We supply hand tools to builders' merchants, whose plumbers join PEX water pipe with copper rings. We need a two-handed ring crimping tool that serves the two common pipe sizes.

1. It crimps 1/2 in and 3/4 in pipe (15.88 and 22.23 mm outside) with rings of 19.1 and 25.4 mm outside diameter. There are no loose parts to swap between sizes.
2. Finished rings measure 17.78 to 18.16 mm and 24.00 to 24.38 mm, as ASTM F1807 asks. We estimate that the rings need 13.3 and 15.7 kN.
3. The user cannot over-crimp, and can tell without judgement when the stroke is complete.
4. It goes on from the side, over an uncrimped ring on a fixed pipe.
5. The peak effort is at most 300 N on each hand. A 350 N push on each grip leaves no permanent bend.
6. Closed, it is at most 420 mm long and 110 mm wide. It weighs at most 1.5 kg.
7. It lasts 10,000 crimps in any mix of sizes. The plumber can correct wear on site, in repeatable steps, by at least 0.3 mm measured at the 1/2 in crimp.
8. It is used on building sites, in damp and dust, by gloved hands up to 100 mm wide.
9. We expect to sell 20,000 a year.
10. The maker is a hand-tool works. Its press tools need at least 1.2 thicknesses of metal beside a pierced hole, and its cold header has only straight-sided recess punches.

# The design

**Thirteen kilonewtons from two hands**

The force decides the layout. Suppose I use plain pliers and put the 1/2 in seat 55.5 mm from the pivot. Then 13.3 kN against 300 N needs handles of 13,300 × 55.5 / 300 = 2,460 mm, and I have 420 mm for the whole tool. So I need a second stage whose ratio climbs as the ring hardens, which is what a toggle does. Each handle becomes a short link, 27 mm from the pivot between the handles to a jaw tail. Closing the handles straightens the two links and drives the tails apart, and the jaws close at the other end.

The tail pivots lie 54 mm behind the jaw pins, so the 1/2 in ring asks 13.3 × 55.5 / 54 = 13.7 kN of each tail. With each link 5° short of the line and the hand 211 mm from the centre pivot, that takes 13,700 × 27 × sin 5° / 211 = 153 N before friction. The peak comes earlier in the stroke, and depends on how the ring's force builds up.

**Where the two seats go**

Both seats are cut in one pair of jaws, in line, so nothing is swapped. The 3/4 in seat sits nearer the pins, at 31.5 mm. If I exchanged them and kept the same metal between, the large seat would move out to about 52 mm and load the jaws with 15.7 × 52 = 820 N·m. As placed, the worst is 13.3 × 55.5 = 738 N·m.

One central pin for both jaws would be simpler. But the jaws would have to lap there, leaving each about 7 mm thick where bending is greatest. I give each jaw its own 10 mm pin, 36 mm apart, and tie the pins with a strap on each face. Each jaw keeps its full 14 mm, and the bending stress beside the pin hole is about 380 MPa.

That leaves a ring of five links and five pins, which has two freedoms where I want one: one jaw could lead the other. A 6 mm roller, trapped in half-round notches between the jaws, acts as a single gear tooth and makes them turn alike.

**A crimp that doesn't depend on the hand**

The 1/2 in gauge allows 0.38 mm. I estimate that pins, straps and handles give about 1.5 mm at that seat under load, play included. A stop on the handles alone could never hold the size. So the jaw faces meet and the seats set the crimp: 17.9 and 24.1 mm, just above the lower limits.

To keep the faces shut against the ring, each link is 0.75 mm longer than the closed jaws leave room for. At the small seat that is 2 × 0.75 × 55.5 / 54 = 1.54 mm of preload. The empty jaws meet with the handles still about 32° open, and the rest of the stroke strains the linkage. The centre pivot then goes 1 mm past the line of the tails and lobes on the handles meet. The tool stays shut by itself, and the user feels the end.

**Taking up wear**

A screw at the handle stop is the obvious adjuster, but it does nothing here. Near the line, 1 mm of centre-pivot travel changes the spread of the tails by only 0.04 mm. The adjustment must lengthen a link. The right tail pivot is therefore an eccentric pin with 0.2 mm of throw. Its octagonal head sits in a matching hole, so flats and not friction hold the setting. Four marks, 45° apart, restore 0, 0.11, 0.27 and 0.38 mm at the small seat.

**Steel where the load runs**

The jaws are 42CrMo4 at 46 HRC. At 40,000 a year I drop forge them and cut only the faces, holes, notch, heel, slotted meeting face and seats. The parting lies at mid-thickness, with 5° of draft on the flanks. The two jaws are one piece, turned over.

The straps have the hardest life. With a 3/4 in ring in place the tails still push with 13.7 kN. The ring takes 495 of the 740 N·m, and the faces near the tip take the rest with about 3.6 kN. Each pin then sees 13.7 + 15.7 + 3.6 = 33 kN, half of it in each strap. I make the straps 6 mm thick in the same steel. The mean stress beside the hole is 16,500 / 63 = 260 MPa, but I estimate a peak near 1,150 MPa at its edge, against a yield of about 1,300. The web is 5 mm where our press tools would need 7.2, so the holes are drilled.

The jaw pins are headed, hardened to 50 HRC and ground.

The handles are 2.5 mm C45 sheet, folded to a channel 10 mm wide inside and hardened to 42 HRC. Solid handles of the same outline would add about 0.5 kg and break the mass limit. A progressive die suits the volume. It asks for bend radii of 1.5 thicknesses, and pivot holes finished after folding. The left handle's ears are joggled 2.8 mm outward on each side to straddle the right's. With 350 N on the grip, the channel bends at about 130 MPa just below the lobe.

The two plain handle pivots are shouldered screws. Each shoulder is 0.2 mm longer than its stack, so the nut goes tight and the joint stays free.

**Grips**

Each grip is a polypropylene core with a thermoplastic elastomer moulded over it. It is pushed onto the shank, where three barbs on each wall catch. The soft part is 111 mm long on the finger side, and a guard stops the hand toward the head.

**Bought parts and assembly**

I buy the E-clips, the roller, M6 washers and locknuts, and an M4 button screw with its nut and spacer, which brace the right lobe.

Everything goes together unstrained, with the tool open. I lay the jaws and the greased roller on one strap, add the other, push in the pins and fit the clips. The right handle goes over its tail and gets its lobe screw and spacer. The left handle follows, then the two pivot screws and last the eccentric pin at its first mark. Washers and nuts come next, then the grips.

**Check against the brief**

1. Two sizes, nothing to swap: met.
2. Crimp size: to be tested. I expect 17.94 and 24.20 mm across the seats under load. The preload only just covers the expected give, and hole positions scatter it by about 0.13 mm. The gauge has room for that. With a 3/4 in ring the faces may gape by up to about 0.2 mm between the large seat and the pins.
3. No over-crimping, clear end of stroke: met, by the meeting faces and the lobes, with seats of 17.9 and 24.1 mm against lower limits of 17.78 and 24.00.
4. Side entry: met. The large seat's lips open to 28 mm for a 25.4 mm ring. The price is handle ends nearly half a metre apart.
5. Effort: missed close to the guard. I estimate a peak of 235 to 270 N with the hand at 211 mm, if the ring's force rises evenly, but 305 to 350 N for a 100 mm hand against the guard, at 162 mm. The grips must move back about 30 mm, which the length limit allows. Dry pivots or a hard ring could pass 300 N anywhere, so a test must follow. The 350 N push: met on the handles' shanks at 130 MPa against a yield of about 1,150; the left handle's joggle, which the preload already takes to about 1,040 MPa, and the grip's tip are to be tested.
6. Size and mass: met, at 371 × 99 mm and 1.3 kg, against 420 × 110 mm and 1.5 kg.
7. Life: to be tested, with the straps' holes and the left handle's joggle as the limits, once a fatigue sum covers both. Wear correction: met, 0.38 mm in four settings, though only 0.22 mm at the 3/4 in seat. It restores preload lost in the linkage and cannot mend a worn seat. A new tool wrongly set to the last mark carries about a quarter more load, and the skin of the left handle's joggle and of the straps' holes may yield, at about 1,300 and 1,360 MPa. That stays open: the joggle and the straps' ends must be wider.
8. Site use: met for hand width, with 111 mm of soft grip for 100. Damp and dust are to be tested: the steel is blackened and oiled and the pivots are greased but not sealed, so the user must keep them clean, and if grit still gets in they need seals.
9. Volume: the forging, dies and moulds chosen suit 20,000 a year; the works must still confirm its capacity.
10. Works' limits: met. The handles' pierced holes have at least 3.4 mm of metal beside them where 3.0 is needed, the strap's holes are drilled, and the screws' cross recesses have square-ended wings.

design.py (build123d, millimetres) builds the pieces and their assembly, and ends with product, the parts list, where each made piece names the folder of its shop programs. Its other words: bodies: what moves as one, the first standing still; joins: how the copies of a body hold; joints: a tree, each at 0 in the pose drawn; after: joints that move first; holds_by: the pair that keeps a setting, or hand, or load; stops: copies that meet at the end of a range; loops: pins that close a linkage; order: each copy with the way it comes from, and how far; show: about six seconds of the product at work; stands: false if it is held, hung or bolted down; comes_out: pulls right out; along: threaded on before the wire is fixed; in_place: wound, tied or threaded where it sits; yearly: how many are made in a year; spec: the ratings, loads, sizes and flows of such a product; turn: leaves its place by turning; aside: pushed off its place meanwhile; tolerances: datums, sizes and fits that matter, by piece.

FILE: design.py
from functools import cache
from math import acos, atan2, cos, degrees, dist, radians, sin, sqrt, tan

from build123d import *

# Jaws, handles and grips are drawn as on the right-hand side, about the middle plane; y = 0 is the line of the jaw pins.

# Pivots
PIN_X, EAR_X, TAIL_Y = 18, 27, -54
PIN_D, PIVOT_D = 10, 9
PAST_CENTRE = 1  # keeps the tool shut
CENTRE_Y = TAIL_Y + PAST_CENTRE
PLAY = 0.03  # comes off each ground pin
END_PLAY = 0.1  # beside ground faces and shoulders
SHEET_PLAY = 0.4  # where sheet thickness or a fold sets the room

# Dial. A new tool crimps at the first mark; the other three take up 0.11, 0.27 and 0.38 mm of wear at the small seat
DIAL_SIDES, SETTINGS, FIRST_MARK = 8, 4, -56
DIAL_STEP = 360 / DIAL_SIDES
THROW = Vector(0.2, 0).rotate(Axis.Z, 180 - DIAL_STEP / 2)  # of the journal at the first mark
DIAL_AF, DIAL_PROUD = 10, 0.5
STUB_D, DIAL_PLAY = 8, 0.06  # head and rear stub have the same play, so that both walls share the load
INDEX_EASE = 0.15  # more room for the headed flats in the index hole, all of it on the side that carries no load
TICK_AT, TICK_L, MARK_W, MARK_DEPTH, POINTER_DEPTH = 8.5, 2, 0.8, 0.2, 0.7
SHIFT = -THROW.X / 2  # of both handles toward the dial, at the first mark
TAIL_X = EAR_X - SHIFT
DIAL_AT = Vector(EAR_X, TAIL_Y - THROW.Y)
INDEX_AT, INDEX_AF = DIAL_AT + Vector(INDEX_EASE / 2, 0), DIAL_AF + INDEX_EASE

# Preload. The jaws meet while the handles are still 32 degrees open. The rest of the stroke takes up the linkage's play and spring,
# 1.54 mm at the small seat, and so holds the seats shut and round against 13.3 kN at the first mark.
PRELOAD = 0.75  # each link is so much longer than the shut jaws leave room for
POSITION = 0.05  # zone of each pivot hole and seat, as their places set the preload
SPRUNG = degrees(PRELOAD / -TAIL_Y)  # the jaws are drawn unstrained, each turned so far into the other
EYE = Vector(PIN_X, 0) + Vector(TAIL_X - PIN_X, TAIL_Y).rotate(Axis.Z, -SPRUNG)  # the jaw's tail hole

# Jaw
JAW_T, JAW_W, TIP_Y = 14, 33, 70
SEATS = [(55.5, 17.9), (31.5, 24.1)]  # y, diameter: ASTM F1807 crimps gauge 17.78 to 18.16 on 1/2 in tube and 24.00 to 24.38 on 3/4 in
STEP_Y, STEP_L, STEP_R, TAIL_EDGE, SEAT_EDGE = -39, 1.5, 2, 1.2, 0.4
TAIL_T, EYE_R, JAW_DRAFT, FACE_STOCK = 9, 8.5, 5, 1.5  # tail and flanks stay as forged; the meeting face is cut from stock
ROLLER_Y, ROLLER_D, ROLLER_L = -1.5, 6, 13.8  # the roller makes both jaws turn alike, and is never longer than they are thick
NOTCH_X, NOTCH_D = 0.1, ROLLER_D + 0.2
HEEL_GAP, HEEL_ANGLE, HEEL_L = 1.2, 18, 9  # the heels below the notch are milled, so that they pass each other as the jaws open
HEEL = Pos(PIN_X, 0) * Rot(0, 0, HEEL_ANGLE) * Pos(HEEL_GAP / 2 - PIN_X, 0)
POCKET = [(28.5, -35.5), (28.5, -12.5), (9.5, -12.5), (16.5, -35.5)]
POCKET_DEPTH, POCKET_DRAFT, POCKET_R = 3, 25, 2  # the same in both faces
SLOTS, SLOT_W, SLOT_DEPTH = (3, -1), 1.5, 1.5  # room in the meeting faces for pinched metal, staggered between the two jaws

# Strap and jaw pin
STRAP_R, STRAP_TOP, STRAP_WAIST, STRAP_EDGE = 10, 14.5, -8, 1.5
STRAP_T, PIN_ROOT, STRAP_SINK = 6, 0.5, 0.6  # the radius under the pin's head lies in a countersink
PIN_COLLAR, PIN_HEAD, PIN_EDGE = (14.5, 1.2), (11.5, 2.4), 0.5
CLIP_GROOVE, CLIP_D, CLIP_T, PIN_END = 9, 18.5, 1.1, 2  # for an E-clip DIN 6799 9
STRAP_Z = JAW_T / 2 + END_PLAY / 2
STRAP_TOP_Z = STRAP_Z + STRAP_T
PIN_GRIP = 2 * STRAP_TOP_Z + SHEET_PLAY
GROOVE_W = CLIP_T + 0.05
PIN_TIP = -PIN_GRIP - GROOVE_W - PIN_END

# Handles
SHEET, BEND_R, INSIDE = 2.5, 3.75, 10  # the channel has room for a tail as forged
WALL_Z = INSIDE / 2 + SHEET
SPINE_X, SHOULDER_Y, TAIL_EAR_R, CENTRE_EAR_R, NECK_X, NECK_R = 40.5, -65, 9, 8.5, 36.5, 2.5
FOLD_X = SPINE_X - SHEET - BEND_R
SHANK_END, SHANK_X, SHANK_TAPER = -287, 33.75, 4.2  # the steel runs on under the whole hand
BARBS, BARB_H, BARB_L = (-202, -214, -226), 0.7, 4  # teeth on the shank's edges that keep the grip on
LOBE_Y, LOBE_R, LOBE_HOLE_X, LOBE_HOLE = -102, 9.5, 6.5, 4.5
LOBE_SCREW_L = 22  # M4, with a spacer between the walls and a locknut behind
JOGGLE, JOGGLE_ANGLE, JOGGLE_SLANT, JOGGLE_FROM = SHEET + 0.3, 30, 25, 19
JOGGLE_FLAT = (JOGGLE - (2 * BEND_R + SHEET) * (1 - cos(radians(JOGGLE_ANGLE)))) / sin(radians(JOGGLE_ANGLE))

# Pivot screws
SCREW_COLLAR, SCREW_HEAD, SCREW_EDGE = (11.5, 1.5), (10.5, 3.5), 0.8
CROSS_L, CROSS_W, CROSS_DEPTH, CROSS_CONE = 5.6, 1.1, 2.6, 3.6
THREAD_D, PITCH, THREAD_L, WASHER_T, LEAD_IN = 6, 1, 10, 1.6, 0.4  # M6
ROLLED_D = THREAD_D - 0.65 * PITCH
TAIL_GRIP = 2 * (WALL_Z + END_PLAY)
CENTRE_GRIP = TAIL_GRIP + 2 * JOGGLE
STUB_END = SHEET_PLAY / 2 - WALL_Z  # inside the rear wall, so that the dial's nut clamps the wall

# Grip. Rows: y at the spine, inner x, outer x, half thickness, slant of the section
MOUTH_SLANT = 15
COLLAR = [(-140.5, 20.5, 44, 11, MOUTH_SLANT), (-144, 19.5, 45.5, 12.5, MOUTH_SLANT), (-158.5, 20, 49.5, 12.5, MOUTH_SLANT),
          (-165.5, 20.5, 45, 12.5, MOUTH_SLANT), (-192, 22, 48, 12.5, 0)]
PALM = [(-168, 20, 45.5, 12.5), (-189, 22, 47.5, 12.5), (-215, 24, 48, 12.5), (-241.5, 26, 48, 12.5), (-268, 28.5, 48, 12.5), (-291, 31, 48, 12)]
GRIP_END, GRIP_DRAFT, DOME = -301, 2, (0, 18, 36, 54, 72)
SEAM = [(52.5, -167.5), (37.5, -178), (31, -190), (16, -190)]
PANEL = [(52.5, -185), (44.5, -189.5), (38, -199.5), (38.5, -242.5), (39.5, -283.5), (43.5, -290), (52.5, -290)]
SEAM_W, SEAM_DRAFT, BORDER_W, CELL, CELL_GAP, TEXTURE = 1, 1, 1.2, 3.25, 0.6, 0.7
WRAP_X, WRAP_R, COLUMNS, ROWS = 35.5, 12, 5, 32
SKIN, SKIN_PALM = 1.5, 3.2
SOCKET_DRAFT, SOCKET_LEAN, RIB_X, RIB_W, RIB_BITE = 0.5, 1, 33.2, 2, 0.04
WINDOW_Z, WINDOW_PLAY = INSIDE / 2 - 0.5, 0.4  # of the core's windows for the barbs
GUARD_ROOM, GUARD_END = 2.5, -162
HOLLOW = [(SHANK_END, SHANK_X + 1, SPINE_X, 7, 5.5), (-295, SHANK_X + 2, SPINE_X, 6.5, 4.5)]  # y, inner x, outer x, half height, radius

# The tool as a whole
LIFT = CENTRE_GRIP / 2 + END_PLAY + THREAD_L  # of the middle plane: the centre screw's tip is lowest
CRIMP, HAND = 13300, 350  # newtons at the small seat and on each grip
SQUEEZE = 1.2  # what the crimp takes off a 1/2 in ring's diameter
OPEN = 144  # between the handles, where the jaw tails meet
BACK_OFF = 3  # turns of the nut that let the dial out of its index hole


def shank_edge(y):
    return SHANK_X - (y - SHANK_END) * tan(radians(SHANK_TAPER))


# Outlines, anticlockwise: x, y and radius of each round; hollows are negative
JAW = [(-FACE_STOCK, 1, 0), (-16, -18, -21), (24, -53, 7.5), (EYE.X, EYE.Y, EYE_R), (JAW_W + 5, -46, -5), (JAW_W - 12, 38, 12.5), (10.5, TIP_Y - 10.5, 10.5), (-FACE_STOCK, TIP_Y, 0)]
HANDLE = [(SHANK_X, SHANK_END, 0), (SPINE_X, SHANK_END, 0), (SPINE_X, SHOULDER_Y, 0), (NECK_X, SHOULDER_Y + NECK_R, -NECK_R),
          (EAR_X, TAIL_Y, TAIL_EAR_R), (13.5, -32.5, -15.5), (0, CENTRE_Y, CENTRE_EAR_R), (-18, -84, -26.5), (-1, -82.5, -9.5),
          (LOBE_R, LOBE_Y, LOBE_R), (-15, -143, -38),
          *[p for y in BARBS for p in ((shank_edge(y), y, 0), (shank_edge(y) - BARB_H, y, 0), (shank_edge(y - BARB_L), y - BARB_L, 0))]]


def outline(rounds):
    """A face bounded by arcs and the straight lines that touch them."""
    lines = []
    for (x0, y0, r0), (x1, y1, r1) in zip(rounds, rounds[1:] + rounds[:1]):
        a = atan2(y1 - y0, x1 - x0) - acos((r0 - r1) / dist((x0, y0), (x1, y1)))
        lines.append(Edge.make_line((x0 + r0 * cos(a), y0 + r0 * sin(a)), (x1 + r1 * cos(a), y1 + r1 * sin(a))))
    arcs = [Edge.make_tangent_arc(a @ 1, a % 1, b @ 0) for a, b, (_, _, r) in zip(lines[-1:] + lines, lines, rounds) if r]
    return Face(Wire(lines + arcs))


def jaw_pocket():
    """The forged recess in the upper face."""
    with BuildPart() as p:
        with BuildSketch(Plane.XY.offset(JAW_T / 2 - POCKET_DEPTH)) as s:
            Polygon(*POCKET, align=None)
            offset(amount=-POCKET_DEPTH * tan(radians(POCKET_DRAFT)))
            fillet(s.vertices(), POCKET_R)
        extrude(amount=2 * POCKET_DEPTH, taper=-POCKET_DRAFT)
        fillet(p.edges().group_by(Axis.Z)[0], POCKET_R)
    return p.part


def half_forging(stock=0):
    """Upper half of the jaw as forged, with stock on its face: drafted flanks, the pocket, and the step down to the tail."""
    pocket = jaw_pocket()
    with BuildPart() as p:
        extrude(outline(JAW), JAW_T / 2 + stock, dir=(0, 0, 1), taper=JAW_DRAFT)
        add(pocket, mode=Mode.SUBTRACT)
        with BuildSketch(Plane.YZ) as s:
            Polygon((2 * TAIL_Y, TAIL_T / 2), (STEP_Y - STEP_L, TAIL_T / 2), (STEP_Y + STEP_L, JAW_T - TAIL_T / 2), (2 * TAIL_Y, JAW_T), align=None)
            fillet(s.vertices().sort_by(Axis.X)[-2], STEP_R)
        extrude(amount=2 * JAW_W, mode=Mode.SUBTRACT)
        fillet(p.edges().filter_by_position(Axis.Z, TAIL_T / 2 - PLAY, JAW_T).sort_by(Axis.Y)[0], TAIL_EDGE)
    return p.part


def make_jaw():
    forging = half_forging()
    with BuildPart() as p:
        add(forging)
        split(bisect_by=Plane.YZ)
        for y, d in SEATS:
            with Locations((0, y, JAW_T / 2)):
                CounterSinkHole(d / 2, d / 2 + SEAT_EDGE, counter_sink_angle=90)
        mirror(about=Plane.XY)
        for x, y, d in [(NOTCH_X, ROLLER_Y, NOTCH_D), (PIN_X, 0, PIN_D), (EYE.X, EYE.Y, PIVOT_D)]:
            with Locations((x, y)):
                Hole(d / 2)
        with Locations(HEEL):
            Box(NOTCH_D, HEEL_L, JAW_T, align=(Align.MAX, Align.CENTER, Align.CENTER), mode=Mode.SUBTRACT)
        with Locations(*[(SLOT_DEPTH, 0, z) for z in SLOTS]):
            Box(2 * SLOT_DEPTH, TIP_Y, SLOT_W, align=(Align.MAX, Align.MIN, Align.CENTER), mode=Mode.SUBTRACT)
    return p.part


def strap_outline():
    top_r = (PIN_X**2 + STRAP_TOP**2 - STRAP_R**2) / (2 * (STRAP_TOP - STRAP_R))
    waist_r = (PIN_X**2 + STRAP_WAIST**2 - STRAP_R**2) / (2 * (STRAP_R + STRAP_WAIST))
    pin = Vector(PIN_X, 0)
    upper = pin + (pin - Vector(0, STRAP_TOP - top_r)).normalized() * STRAP_R
    lower = pin + (Vector(0, STRAP_WAIST - waist_r) - pin).normalized() * STRAP_R
    with BuildSketch() as s:
        with BuildLine():
            end = ThreePointArc(lower, (PIN_X + STRAP_R, 0), upper)
            mirror(end, Plane.YZ)
            ThreePointArc(upper, (0, STRAP_TOP), (-upper.X, upper.Y))
            ThreePointArc(lower, (0, STRAP_WAIST), (-lower.X, lower.Y))
        make_face()
    return s.sketch


def make_strap():
    with BuildPart() as p:
        extrude(strap_outline(), STRAP_T, dir=(0, 0, 1))
        fillet(p.edges().group_by(Axis.Z)[-1], STRAP_EDGE)
        with Locations((-PIN_X, 0, STRAP_T), (PIN_X, 0, STRAP_T)):
            CounterSinkHole(PIN_D / 2, PIN_D / 2 + STRAP_SINK, counter_sink_angle=90)
    return p.part


def handle_wall(joggled):
    """The front wall, from the fold to the ears."""
    with BuildSketch() as s:
        add(outline(HANDLE))
        with Locations((FOLD_X, SHOULDER_Y + NECK_R)):
            Rectangle(SPINE_X, -SHANK_END, align=(Align.MIN, Align.MAX), mode=Mode.SUBTRACT)
    if not joggled:
        return extrude(Pos(0, 0, INSIDE / 2) * s.sketch, SHEET, dir=(0, 0, 1))
    way = Vector(-1, 0).rotate(Axis.Z, -JOGGLE_SLANT)
    across = Plane(Vector(0, CENTRE_Y, INSIDE / 2) - way * JOGGLE_FROM, way, way.cross(Vector(0, 0, 1)))
    with BuildLine(across) as step:
        Line((SHANK_END, 0), (0, 0))
        up = JernArc((0, 0), (1, 0), BEND_R + SHEET, JOGGLE_ANGLE)
        ramp = Line(up @ 1, up @ 1 + (up % 1) * JOGGLE_FLAT)
        over = JernArc(ramp @ 1, ramp % 1, BEND_R, -JOGGLE_ANGLE)
        Line(over @ 1, over @ 1 + (over % 1) * SPINE_X)
    inner = Shell.extrude(step.wire().translate(across.z_dir * SHANK_END), across.z_dir * -2 * SHANK_END)
    return Solid.thicken(Shell((inner & extrude(s.sketch, JAW_T, dir=(0, 0, 1))).faces()), SHEET)


def folded(joggled):
    """A handle's U, with the holes that both handles have."""
    wall = handle_wall(joggled)
    with BuildPart() as p:
        with BuildSketch(Plane.XZ.offset(-SHOULDER_Y - NECK_R)):
            RectangleRounded(2 * SPINE_X, 2 * WALL_Z, BEND_R + SHEET)
            RectangleRounded(2 * (SPINE_X - SHEET), INSIDE, BEND_R, mode=Mode.SUBTRACT)
            split(bisect_by=Plane.YZ.offset(FOLD_X))
        extrude(amount=-SHANK_END)
        extrude(outline(HANDLE), JAW_T, both=True, mode=Mode.INTERSECT)
        add([wall, wall.mirror(Plane.XY)])
        with Locations((0, CENTRE_Y)):
            Hole(PIVOT_D / 2)
        with Locations((LOBE_HOLE_X, LOBE_Y)):
            Hole(LOBE_HOLE / 2)
    return p.part


def make_left_handle():
    channel = folded(True)
    with BuildPart() as p:
        add(channel)
        with Locations((EAR_X, TAIL_Y)):
            Hole(PIVOT_D / 2)
    return p.part


def index(flats, mark):
    """The dial's polygon, with a corner at the mark."""
    with BuildSketch() as s:
        RegularPolygon(flats / 2, DIAL_SIDES, major_radius=False, rotation=mark)
    return s.sketch


def make_right_handle():
    channel = folded(False)
    with BuildPart() as p:
        add(channel)
        with Locations(DIAL_AT):
            Hole(STUB_D / 2)
        with BuildSketch(Plane(INDEX_AT)):
            add(index(INDEX_AF, FIRST_MARK))
        extrude(amount=WALL_Z, mode=Mode.SUBTRACT)
        with BuildSketch(Plane(DIAL_AT).offset(WALL_Z)):
            with PolarLocations(TICK_AT, SETTINGS, FIRST_MARK, -SETTINGS * DIAL_STEP):
                Rectangle(TICK_L, MARK_W)
        extrude(amount=-MARK_DEPTH, mode=Mode.SUBTRACT)
    return p.part


def turned(profile):
    with BuildPart() as p:
        with BuildSketch(Plane.XZ):
            Polygon(*profile, align=None)
        revolve(axis=Axis.Z)
    return p.part


def stepped_head(collar, head, edge):
    """Radius and height, from under the collar to the rim of the crown."""
    r, top = head[0] / 2, collar[1] + head[1]
    return [(collar[0] / 2, 0), (collar[0] / 2, collar[1] - 0.3), (collar[0] / 2 - 0.3, collar[1]), (r, collar[1]),
            (r, top - edge), (r - 0.3 * edge, top - 0.3 * edge), (r - edge, top)]


def threaded_end(shoulder):
    """Radius and height of an M6 end, from its tip to its shoulder."""
    tip, r = shoulder - THREAD_L, THREAD_D / 2
    return [(0, tip), (r - 0.6, tip), (r, tip + 0.6), (r, shoulder - PITCH), (ROLLED_D / 2, shoulder - PITCH), (ROLLED_D / 2, shoulder)]


def pin_head():
    """Radius and height, from the root under the jaw pin's head to the middle of its crown."""
    r, head = (PIN_D - PLAY) / 2, stepped_head(PIN_COLLAR, PIN_HEAD, PIN_EDGE)
    return [(r + 0.3 * PIN_ROOT, -0.3 * PIN_ROOT), (r + PIN_ROOT, 0), *head, (0, head[-1][1])]


def make_jaw_pin():
    r, head = (PIN_D - PLAY) / 2, pin_head()
    with BuildPart() as p:
        add(turned([(0, PIN_TIP), (r - PIN_EDGE, PIN_TIP), (r, PIN_TIP + PIN_EDGE), (r, -PIN_ROOT), *head]))
        with BuildSketch(Plane.XY.offset(-PIN_GRIP)):
            Circle(PIN_D)
            Circle(CLIP_GROOVE / 2, mode=Mode.SUBTRACT)
        extrude(amount=-GROOVE_W, mode=Mode.SUBTRACT)
    return p.part


def cross_recess():
    with BuildSketch() as s:
        Rectangle(CROSS_L, CROSS_W)
        Rectangle(CROSS_W, CROSS_L)
    return s.sketch


def pivot_screw(grip):
    r, head = (PIVOT_D - PLAY) / 2, stepped_head(SCREW_COLLAR, SCREW_HEAD, SCREW_EDGE)
    top = head[-1][1]
    blank = turned([*threaded_end(-grip), (r - LEAD_IN, -grip), (r, LEAD_IN - grip), (r, 0), *head, (CROSS_CONE / 2, top), (0, top - CROSS_DEPTH)])
    recess = cross_recess()
    with BuildPart() as p:
        add(blank)
        with BuildSketch(Plane.XY.offset(top)):
            add(recess)
        extrude(amount=-CROSS_DEPTH, mode=Mode.SUBTRACT)
    return p.part


def make_tail_screw():
    return pivot_screw(TAIL_GRIP)


def make_centre_screw():
    return pivot_screw(CENTRE_GRIP)


def pointer():
    with BuildSketch() as s:
        with Locations((-MARK_W / 2, 0)):
            Rectangle(DIAL_AF / 2, MARK_W, align=(Align.MIN, Align.CENTER))
    return s.sketch


def dial_crown():
    """Radius and height, from the corners of the dial's head over its chamfer to the middle."""
    corner, top = DIAL_AF / 2 / cos(radians(DIAL_STEP / 2)), WALL_Z + DIAL_PROUD
    return [(corner, INSIDE / 2), (corner, WALL_Z), (DIAL_AF / 2 - DIAL_PROUD, top), (0, top)]


def make_eccentric_pin():
    """The pointer lies along x."""
    r, top = (STUB_D - DIAL_PLAY) / 2, WALL_Z + DIAL_PROUD
    end = turned([*threaded_end(STUB_END), (r - LEAD_IN / 2, STUB_END), (r, STUB_END + LEAD_IN / 2), (r, -INSIDE / 2), (0, -INSIDE / 2)])
    crown, line = turned([(0, INSIDE / 2), *dial_crown()]), pointer()
    with BuildPart() as p:
        with BuildSketch(Plane.XY.offset(INSIDE / 2)):
            add(index(DIAL_AF - DIAL_PLAY, 0))
        extrude(amount=top - INSIDE / 2)
        add(crown, mode=Mode.INTERSECT)
        with Locations(THROW.rotate(Axis.Z, -FIRST_MARK)):
            Cylinder((PIVOT_D - PLAY) / 2, INSIDE)
        add(end)
        with BuildSketch(Plane.XY.offset(top)):
            add(line)
        extrude(amount=-POINTER_DEPTH, mode=Mode.SUBTRACT)
    return p.part


def half_section(y, inner, outer, high, slant=0):
    """Upper half of the grip's section: square-shouldered toward the fingers, round toward the palm."""
    w, lean = outer - inner, high * tan(radians(GRIP_DRAFT))
    at = lambda x, z: Vector(x, y + (x - SPINE_X) * tan(radians(slant)) - (z * lean / high if slant else 0), z)
    fingers = Edge.make_bezier(at(inner, 0), at(inner + lean, 0.9 * high), at(inner + lean + 0.03 * w, high), at(inner + 0.35 * w, high))
    palm = Edge.make_bezier(at(outer - 0.5 * w, high), at(outer - 0.2 * w, high), at(outer - lean, 0.6 * high), at(outer, 0))
    return Wire([fingers, Edge.make_line(fingers @ 1, palm @ 0), palm, Edge.make_line(palm @ 1, fingers @ 0)])


@cache
def half_hull(under=0, under_palm=0):
    """Upper half of the grip below the collar, with its round end, so far under the outer face."""
    rows = [(y, a + under, b - under_palm, h - under) for y, a, b, h in PALM]
    y, a, b, h = rows[-1]
    middle, half, reach = (a + b) / 2, (b - a) / 2, (GRIP_END + under - y) / sin(radians(DOME[-1]))
    dome = [(y + reach * sin(t), middle - half * cos(t), middle + half * cos(t), h * cos(t)) for t in map(radians, DOME)]
    return Solid.make_loft([half_section(*row) for row in rows]) + Solid.make_loft([half_section(*row) for row in dome])


def beyond_seam(end_y, shift=0):
    """The plan of all that lies between the seam and end_y."""
    seam = [(x, y - shift) for x, y in SEAM]
    return Face(Wire.make_polygon([*seam, (seam[-1][0], end_y), (seam[0][0], end_y)]))


def skin_side():
    """All beyond the seam, with draft for the collar's end."""
    with BuildPart() as p:
        extrude(Pos(0, 0, JAW_T) * beyond_seam(GRIP_END - 1), JAW_T + 1, dir=(0, 0, -1), taper=SEAM_DRAFT)
    return p.part


def half_collar():
    with BuildPart() as p:
        add(Solid.make_loft([half_section(*row) for row in COLLAR], ruled=True))
        add(skin_side(), mode=Mode.SUBTRACT)
    return p.part


def half_stem():
    """Upper half of the core under the skin, with a window for each barb. The skin fills the windows, and the barbs sink into it."""
    hull = half_hull(SKIN, SKIN_PALM)
    with BuildPart() as p:
        add(hull)
        with BuildSketch(Plane.XY.offset(WINDOW_Z)):
            with Locations(*[(shank_edge(y - BARB_L) + WINDOW_PLAY, y + WINDOW_PLAY) for y in BARBS]):
                Rectangle(INSIDE, BARB_L + 2 * WINDOW_PLAY, align=Align.MAX)
        extrude(amount=INSIDE, taper=-SEAM_DRAFT, mode=Mode.SUBTRACT)
    return p.part


def half_core():
    return half_collar() + half_stem()

def socket(mouth_y):
    """The room for the shank, with a rib on each flat side that steadies it. It is cored out behind the guard and beyond the shank."""
    def shank(y, wider=0):
        return y, shank_edge(y), SPINE_X + wider, WALL_Z + (y - SHANK_END) * tan(radians(SOCKET_DRAFT)), BEND_R + SHEET

    with BuildPart() as p:
        for pair in ((shank(mouth_y, GUARD_ROOM), shank(GUARD_END, GUARD_ROOM)), (shank(GUARD_END), shank(SHANK_END)), HOLLOW):
            for y, inner, outer, high, r in pair:
                with BuildSketch(Plane.XZ.offset(-y)) as s:
                    Polygon((inner, -high), (outer, -high), (outer, high), (inner, high), align=None)
                    fillet(s.vertices().group_by(Axis.X)[-1], r)
            loft(ruled=True)
        with Locations(*[Location((RIB_X, SHANK_END - 1, side * (WALL_Z - RIB_BITE + RIB_W)), SOCKET_LEAN) for side in (1, -1)]):
            Box(RIB_W, -SHANK_END, 2 * RIB_W, align=(Align.CENTER, Align.MIN, Align.CENTER), mode=Mode.SUBTRACT)
    return p.part


def make_grip_core():
    half, room = half_core(), socket(COLLAR[0][0] + 5)
    with BuildPart() as p:
        add([half, half.mirror(Plane.XY)])
        add(room, mode=Mode.SUBTRACT)
    return p.part


def grooves():
    """The plan of the skin's grooves: along the seam, round the panel and between its cells, which wrap toward the palm."""
    step = CELL * sqrt(3) / 2
    wrap = lambda u: WRAP_X + WRAP_R * sin(u / WRAP_R) if u < step * COLUMNS + CELL / 4 else PANEL[0][0]
    corners = [Vector((CELL - CELL_GAP) / sqrt(3), 0).rotate(Axis.Z, 60 * k) for k in range(6)]
    centres = [Vector(step * (i + 1), PANEL[1][1] - CELL * (j + i % 2 / 2)) for i in range(COLUMNS) for j in range(ROWS)]
    cells = [Face(Wire.make_polygon([(wrap((c + v).X), (c + v).Y) for v in corners])) for c in centres]
    panel = Face(Wire.make_polygon(PANEL))
    field = offset(panel, -BORDER_W, kind=Kind.INTERSECTION)
    cells = [f for f in (Sketch(cells) & field).faces() if f.area > 1]
    return (panel - cells).faces() + (beyond_seam(GRIP_END, -SEAM_W) - beyond_seam(GRIP_END, SEAM_W)).faces()


def half_skin():
    """Upper half of the skin's outside."""
    texture = extrude(Pos(0, 0, -1) * Sketch(grooves()), 2 * JAW_T, dir=(0, 0, 1)) - half_hull(TEXTURE, TEXTURE)
    hull = half_hull()
    with BuildPart() as p:
        add(hull)
        add(skin_side(), mode=Mode.INTERSECT)
        add(texture, mode=Mode.SUBTRACT)
    return p.part


def make_grip_skin():
    outside, stem, room = half_skin(), half_stem(), socket(COLLAR[0][0])
    with BuildPart() as p:
        add(outside)
        add(stem, mode=Mode.SUBTRACT)
        add(room, mode=Mode.SUBTRACT)
    faces = p.faces() - p.faces().filter_by_position(Axis.Z, -PLAY, PLAY)
    return Solid(Shell(faces + [f.mirror(Plane.XY) for f in faces]))


def make_washer():
    with BuildPart() as p:
        Cylinder(6, WASHER_T, align=(Align.CENTER, Align.CENTER, Align.MIN))
        Hole(3.2)
    return p.part


def locknut(d, flats, height, collar, top):
    with BuildPart() as p:
        with BuildSketch():
            RegularPolygon(flats / 2, 6, major_radius=False)
        extrude(amount=height)
        Cylinder(collar / 2, top, align=(Align.CENTER, Align.CENTER, Align.MIN))
        Hole(d / 2)
    return p.part


def make_pivot_nut():
    return locknut(THREAD_D, 10, 5.2, 9.4, 7)


def make_lobe_nut():
    return locknut(4, 7, 3.2, 6.6, 5)


def make_lobe_screw():
    with BuildPart() as p:
        with BuildSketch(Plane.XZ):
            with BuildLine():
                Polyline((1.6, 2.2), (0, 2.2), (0, -LOBE_SCREW_L), (2, -LOBE_SCREW_L), (2, 0), (3.8, 0), (3.8, 0.4))
                RadiusArc((3.8, 0.4), (1.6, 2.2), -4)
            make_face()
        revolve(axis=Axis.Z)
        with BuildSketch(Plane.XY.offset(2.2)):
            RegularPolygon(1.25, 6, major_radius=False)
        extrude(amount=-1.3, mode=Mode.SUBTRACT)
    return p.part


def make_lobe_spacer():
    with BuildPart() as p:
        Cylinder(4, INSIDE)
        Hole(LOBE_HOLE / 2)
    return p.part


def make_roller():
    with BuildPart() as p:
        Cylinder(ROLLER_D / 2, ROLLER_L, align=(Align.CENTER, Align.CENTER, Align.MIN))
        chamfer(p.edges().filter_by(GeomType.CIRCLE), 0.6)
    return p.part


def make_clip():
    with BuildPart() as p:
        with BuildSketch():
            Circle(CLIP_D / 2)
            Circle(CLIP_GROOVE / 2, mode=Mode.SUBTRACT)
            Rectangle(CLIP_D, 0.8 * CLIP_GROOVE, align=(Align.MIN, Align.CENTER), mode=Mode.SUBTRACT)
        extrude(amount=CLIP_T)
    return p.part


def at(x, y, z=0):
    return [x, y, LIFT + z]


def on_handles(x, y, z=0):
    return at(x + SHIFT, y, z)


SHUT = Pos(PIN_X, 0) * Rot(0, 0, SPRUNG) * Pos(-PIN_X, 0)  # a jaw about its pin, with the handles on their stop
ROLLER_AT = (SHUT * Pos(0, ROLLER_Y)).position.Y

if __name__ == "__main__":
    jaw, strap, pin, clip = make_jaw(), make_strap(), make_jaw_pin(), make_clip()
    core, skin, washer, nut = make_grip_core(), make_grip_skin(), make_washer(), make_pivot_nut()
    over, head, handles = Rot(0, 180, 0), Pos(at(0, 0)), Pos(on_handles(0, 0))
    shoulders = [(-EAR_X, TAIL_Y, WALL_Z - TAIL_GRIP), (0, CENTRE_Y, WALL_Z + JOGGLE - CENTRE_GRIP), (DIAL_AT.X, DIAL_AT.Y, -WALL_Z)]
    assembly = Compound(children=[
        *[side * SHUT * jaw for side in (head * over, head)],  # Jaw
        *[side * Pos(0, 0, STRAP_Z) * strap for side in (head, head * over)],  # Strap
        *[head * Pos(x, 0, STRAP_TOP_Z) * pin for x in (-PIN_X, PIN_X)],  # Jaw pin
        *[head * Pos(x, 0, STRAP_TOP_Z - PIN_GRIP - CLIP_T) * Rot(0, 0, 90) * clip for x in (-PIN_X, PIN_X)],  # Clip
        head * Pos(0, ROLLER_AT, -ROLLER_L / 2) * make_roller(),  # Timing roller-1
        handles * over * make_left_handle(),  # Left handle-1
        handles * make_right_handle(),  # Right handle-1
        handles * Pos(-EAR_X, TAIL_Y, WALL_Z) * Rot(0, 0, 25) * make_tail_screw(),  # Tail screw-1
        handles * Pos(0, CENTRE_Y, WALL_Z + JOGGLE) * Rot(0, 0, 45) * make_centre_screw(),  # Centre screw-1
        handles * Pos(DIAL_AT) * Rot(0, 0, FIRST_MARK) * make_eccentric_pin(),  # Eccentric pin-1
        *[handles * Pos(place) * over * washer for place in shoulders],  # Washer
        *[handles * Pos(place) * over * Pos(0, 0, WASHER_T) * nut for place in shoulders],  # Pivot nut
        handles * Pos(LOBE_HOLE_X, LOBE_Y, WALL_Z) * make_lobe_screw(),  # Lobe screw-1
        handles * Pos(LOBE_HOLE_X, LOBE_Y) * make_lobe_spacer(),  # Lobe spacer-1
        handles * Pos(LOBE_HOLE_X, LOBE_Y, -WALL_Z) * over * make_lobe_nut(),  # Lobe nut-1
        *[side * core for side in (handles * over, handles)],  # Grip core
        *[side * skin for side in (handles * over, handles)],  # Grip skin
    ])

UP, DOWN = [0, 0, 1], [0, 0, -1]


def m6(shoulder):
    return [{"male": True, "d": THREAD_D, "pitch": PITCH, "from": [0, 0, shoulder - PITCH], "to": [0, 0, shoulder - THREAD_L]}]


def put(copies, way, travel):
    return {"put": copies, "from": way, "travel": travel}


def bore(x, y, z, d, size="H6"):
    return {"at": [x, y, z], "d": d, "size": size, "position": POSITION}


product = {
    "name": "Two-size PEX ring crimper",
    "yearly": 20000,
    "pieces": {
        "Jaw": {"folder": "jaw", "material": "alloy steel 42CrMo4", "finish": "blackened steel"},
        "Strap": {"folder": "strap", "material": "alloy steel 42CrMo4", "finish": "blackened steel"},
        "Jaw pin": {"folder": "jaw_pin", "material": "alloy steel 42CrMo4", "finish": "blackened steel"},
        "Left handle": {"folder": "left_handle", "material": "steel C45", "finish": "blackened steel"},
        "Right handle": {"folder": "right_handle", "material": "steel C45", "finish": "blackened steel"},
        "Tail screw": {"folder": "tail_screw", "material": "alloy steel 42CrMo4", "finish": "blackened steel", "threads": m6(-TAIL_GRIP)},
        "Centre screw": {"folder": "centre_screw", "material": "alloy steel 42CrMo4", "finish": "blackened steel", "threads": m6(-CENTRE_GRIP)},
        "Eccentric pin": {"folder": "eccentric_pin", "material": "alloy steel 42CrMo4", "finish": "blackened steel", "threads": m6(STUB_END)},
        "Grip core": {"folder": "grip_core", "material": "PP", "finish": "#ffe600 plastic"},
        "Grip skin": {"folder": "grip_skin", "material": "TPE", "finish": "#3a3838 plastic"},
        "Clip": {"bought": "DIN6799 9"},
        "Timing roller": {"bought": "hardened bearing roller 6 x 13.8 h13", "material": "bearing steel 100Cr6", "finish": "steel", "grams": 3},
        "Washer": {"bought": "ISO7089 M6"},
        "Pivot nut": {"bought": "ISO7040 M6"},
        "Lobe screw": {"bought": "ISO7380 M4x22", "finish": "stainless steel"},
        "Lobe nut": {"bought": "ISO10511 M4"},
        "Lobe spacer": {"bought": "spacer sleeve 4.5 x 8 x 10", "material": "mild steel S235", "finish": "zinc steel", "grams": 3},
    },
    "bodies": {
        "straps": ["Strap-1", "Strap-2", "Jaw pin-1", "Jaw pin-2", "Clip-1", "Clip-2"],
        "left jaw": ["Jaw-1", "Timing roller-1"],
        "right jaw": ["Jaw-2"],
        "left handle": ["Left handle-1", "Grip core-1", "Grip skin-1", "Tail screw-1", "Centre screw-1", "Washer-1", "Washer-2", "Pivot nut-1", "Pivot nut-2"],
        "right handle": ["Right handle-1", "Grip core-2", "Grip skin-2", "Lobe screw-1", "Lobe spacer-1", "Lobe nut-1", "Washer-3"],
        "dial": ["Eccentric pin-1"],
        "dial nut": ["Pivot nut-3"],
    },
    "joins": [["Grip core-1", "Left handle-1", "snap"], ["Grip core-2", "Right handle-1", "snap"],
              ["Grip skin-1", "Grip core-1", "overmould"], ["Grip skin-2", "Grip core-2", "overmould"]],
    "joints": [
        {"name": "left jaw", "type": "hinge", "on": "straps", "moves": "left jaw", "at": at(-PIN_X, 0), "axis": UP},
        {"name": "right jaw", "type": "hinge", "on": "straps", "moves": "right jaw", "at": at(PIN_X, 0), "axis": DOWN},
        {"name": "left tail", "type": "hinge", "on": "left jaw", "moves": "left handle", "at": at(-TAIL_X, TAIL_Y), "axis": DOWN},
        {"name": "handles", "type": "hinge", "on": "left handle", "moves": "right handle", "at": on_handles(0, CENTRE_Y), "axis": UP, "range": [0, OPEN], "holds_by": "hand"},
        {"name": "dial", "type": "turn-slide", "on": "right handle", "moves": "dial", "at": on_handles(DIAL_AT.X, DIAL_AT.Y), "axis": UP,
         "range": {"slide": [0, BACK_OFF * PITCH], "turn": [-(SETTINGS - 1) * DIAL_STEP, 0]},
         "after": {"handles": 60, "dial nut": 360 * BACK_OFF, "dial.slide": BACK_OFF * PITCH}, "holds_by": ["Eccentric pin-1", "Right handle-1"]},
        {"name": "dial nut", "type": "screw", "on": "dial", "moves": "dial nut", "at": on_handles(DIAL_AT.X, DIAL_AT.Y), "axis": DOWN, "pitch": PITCH, "range": [0, 360 * THREAD_L / PITCH], "comes_out": True},
    ],
    "loops": [{"between": ["right jaw", "dial"], "type": "slot", "at": at(TAIL_X, TAIL_Y), "axis": UP, "along": UP},
              {"between": ["right jaw", "left jaw"], "type": "slot", "at": at(0, ROLLER_AT), "axis": UP, "along": [1, 0, 0]}],
    "stops": [{"joint": "handles", "at": 0, "between": ["Left handle-1", "Right handle-1"]},
              {"joint": "handles", "at": OPEN, "between": ["Jaw-1", "Jaw-2"]}],
    "order": [
        # All goes together unstrained: the head with the jaws apart, and the three handle pivots with the handles open
        {"put": ["Strap-2"]},
        put(["Jaw-1"], UP, 20), {**put(["Jaw-2"], UP, 20), "aside": {"Jaw-1": [-3 * PRELOAD, 0, 0]}}, put(["Timing roller-1"], UP, 20),
        put(["Strap-1"], UP, 12), put(["Jaw pin-1", "Jaw pin-2"], UP, 35), put(["Clip-1", "Clip-2"], [0, -1, 0], 15),
        put(["Right handle-1"], [0, -1, 0], 30),
        put(["Lobe spacer-1"], [-1, 0, 0], 20), put(["Lobe screw-1"], UP, 30), put(["Lobe nut-1"], DOWN, 12),
        put(["Left handle-1"], [-1, 0, 0], 50),
        put(["Tail screw-1", "Centre screw-1"], UP, 35), put(["Eccentric pin-1"], UP, 30),
        put(["Washer-1", "Washer-2", "Washer-3"], DOWN, 15), put(["Pivot nut-1", "Pivot nut-2", "Pivot nut-3"], DOWN, 15),
        {"group": "left grip", "steps": [{"put": ["Grip core-1"]}, {"put": ["Grip skin-1"], "in_place": "poured"}]}, put(["@left grip"], [0, -1, 0], 155),
        {"group": "right grip", "steps": [{"put": ["Grip core-2"]}, {"put": ["Grip skin-2"], "in_place": "poured"}]}, put(["@right grip"], [0, -1, 0], 155),
    ],
    "show": [{"move": {"handles": angle, "dial.turn": 0, "dial.slide": 0}, "seconds": seconds} for angle, seconds in ((140, 1.8), (35, 1.3), (0, 1), (80, 0.9), (0, 1.2))],
    "tolerances": {
        "Jaw": {"datums": [[PIN_X, PIN_D, -JAW_T / 2], [0, PIN_D, 0], [PIN_X + PIN_D / 2, 0, 0]],
                "features": [bore(PIN_X, 0, 0, PIN_D), bore(EYE.X, EYE.Y, 0, PIVOT_D), *[bore(0, y, 0, d, "H8") for y, d in SEATS]]},
        "Strap": {"features": [bore(x, 0, STRAP_T / 2, PIN_D) for x in (-PIN_X, PIN_X)]},
        "Left handle": {"features": [bore(0, CENTRE_Y, SHEET / 2 - WALL_Z - JOGGLE, PIVOT_D), bore(EAR_X, TAIL_Y, SHEET / 2 - WALL_Z, PIVOT_D)]},
        "Right handle": {"features": [bore(0, CENTRE_Y, SHEET / 2 - WALL_Z, PIVOT_D), bore(DIAL_AT.X, DIAL_AT.Y, SHEET / 2 - WALL_Z, STUB_D)]},
    },
    "stands": False,  # held in both hands
    "spec": {"size": [371, 99, None], "grams": 1300,
             # A 25.4 mm ring passes the large seat's lips with 1 mm to spare once each jaw has turned 17.5 degrees from where it is drawn
             "work": [{"drive": "handles", "by": "arm", "out": "right jaw", "travel": 17.5},
                      # The crimp force acts only at the end of the stroke, while the ring is squeezed and the linkage strained
                      {"drive": "handles", "by": "arm", "out": "right jaw", "travel": degrees(SQUEEZE / 2 / SEATS[0][0]) + SPRUNG, "newtons": CRIMP * SEATS[0][0]}],
             "loads": [{"joint": "handles", "newtons": HAND},
                       *[{"on": jaw, "newtons": CRIMP, "way": [side, 0, 0], "at": at(side * SEATS[0][1] / 2, SEATS[0][0])} for jaw, side in (("Jaw-1", -1), ("Jaw-2", 1))]]},
}
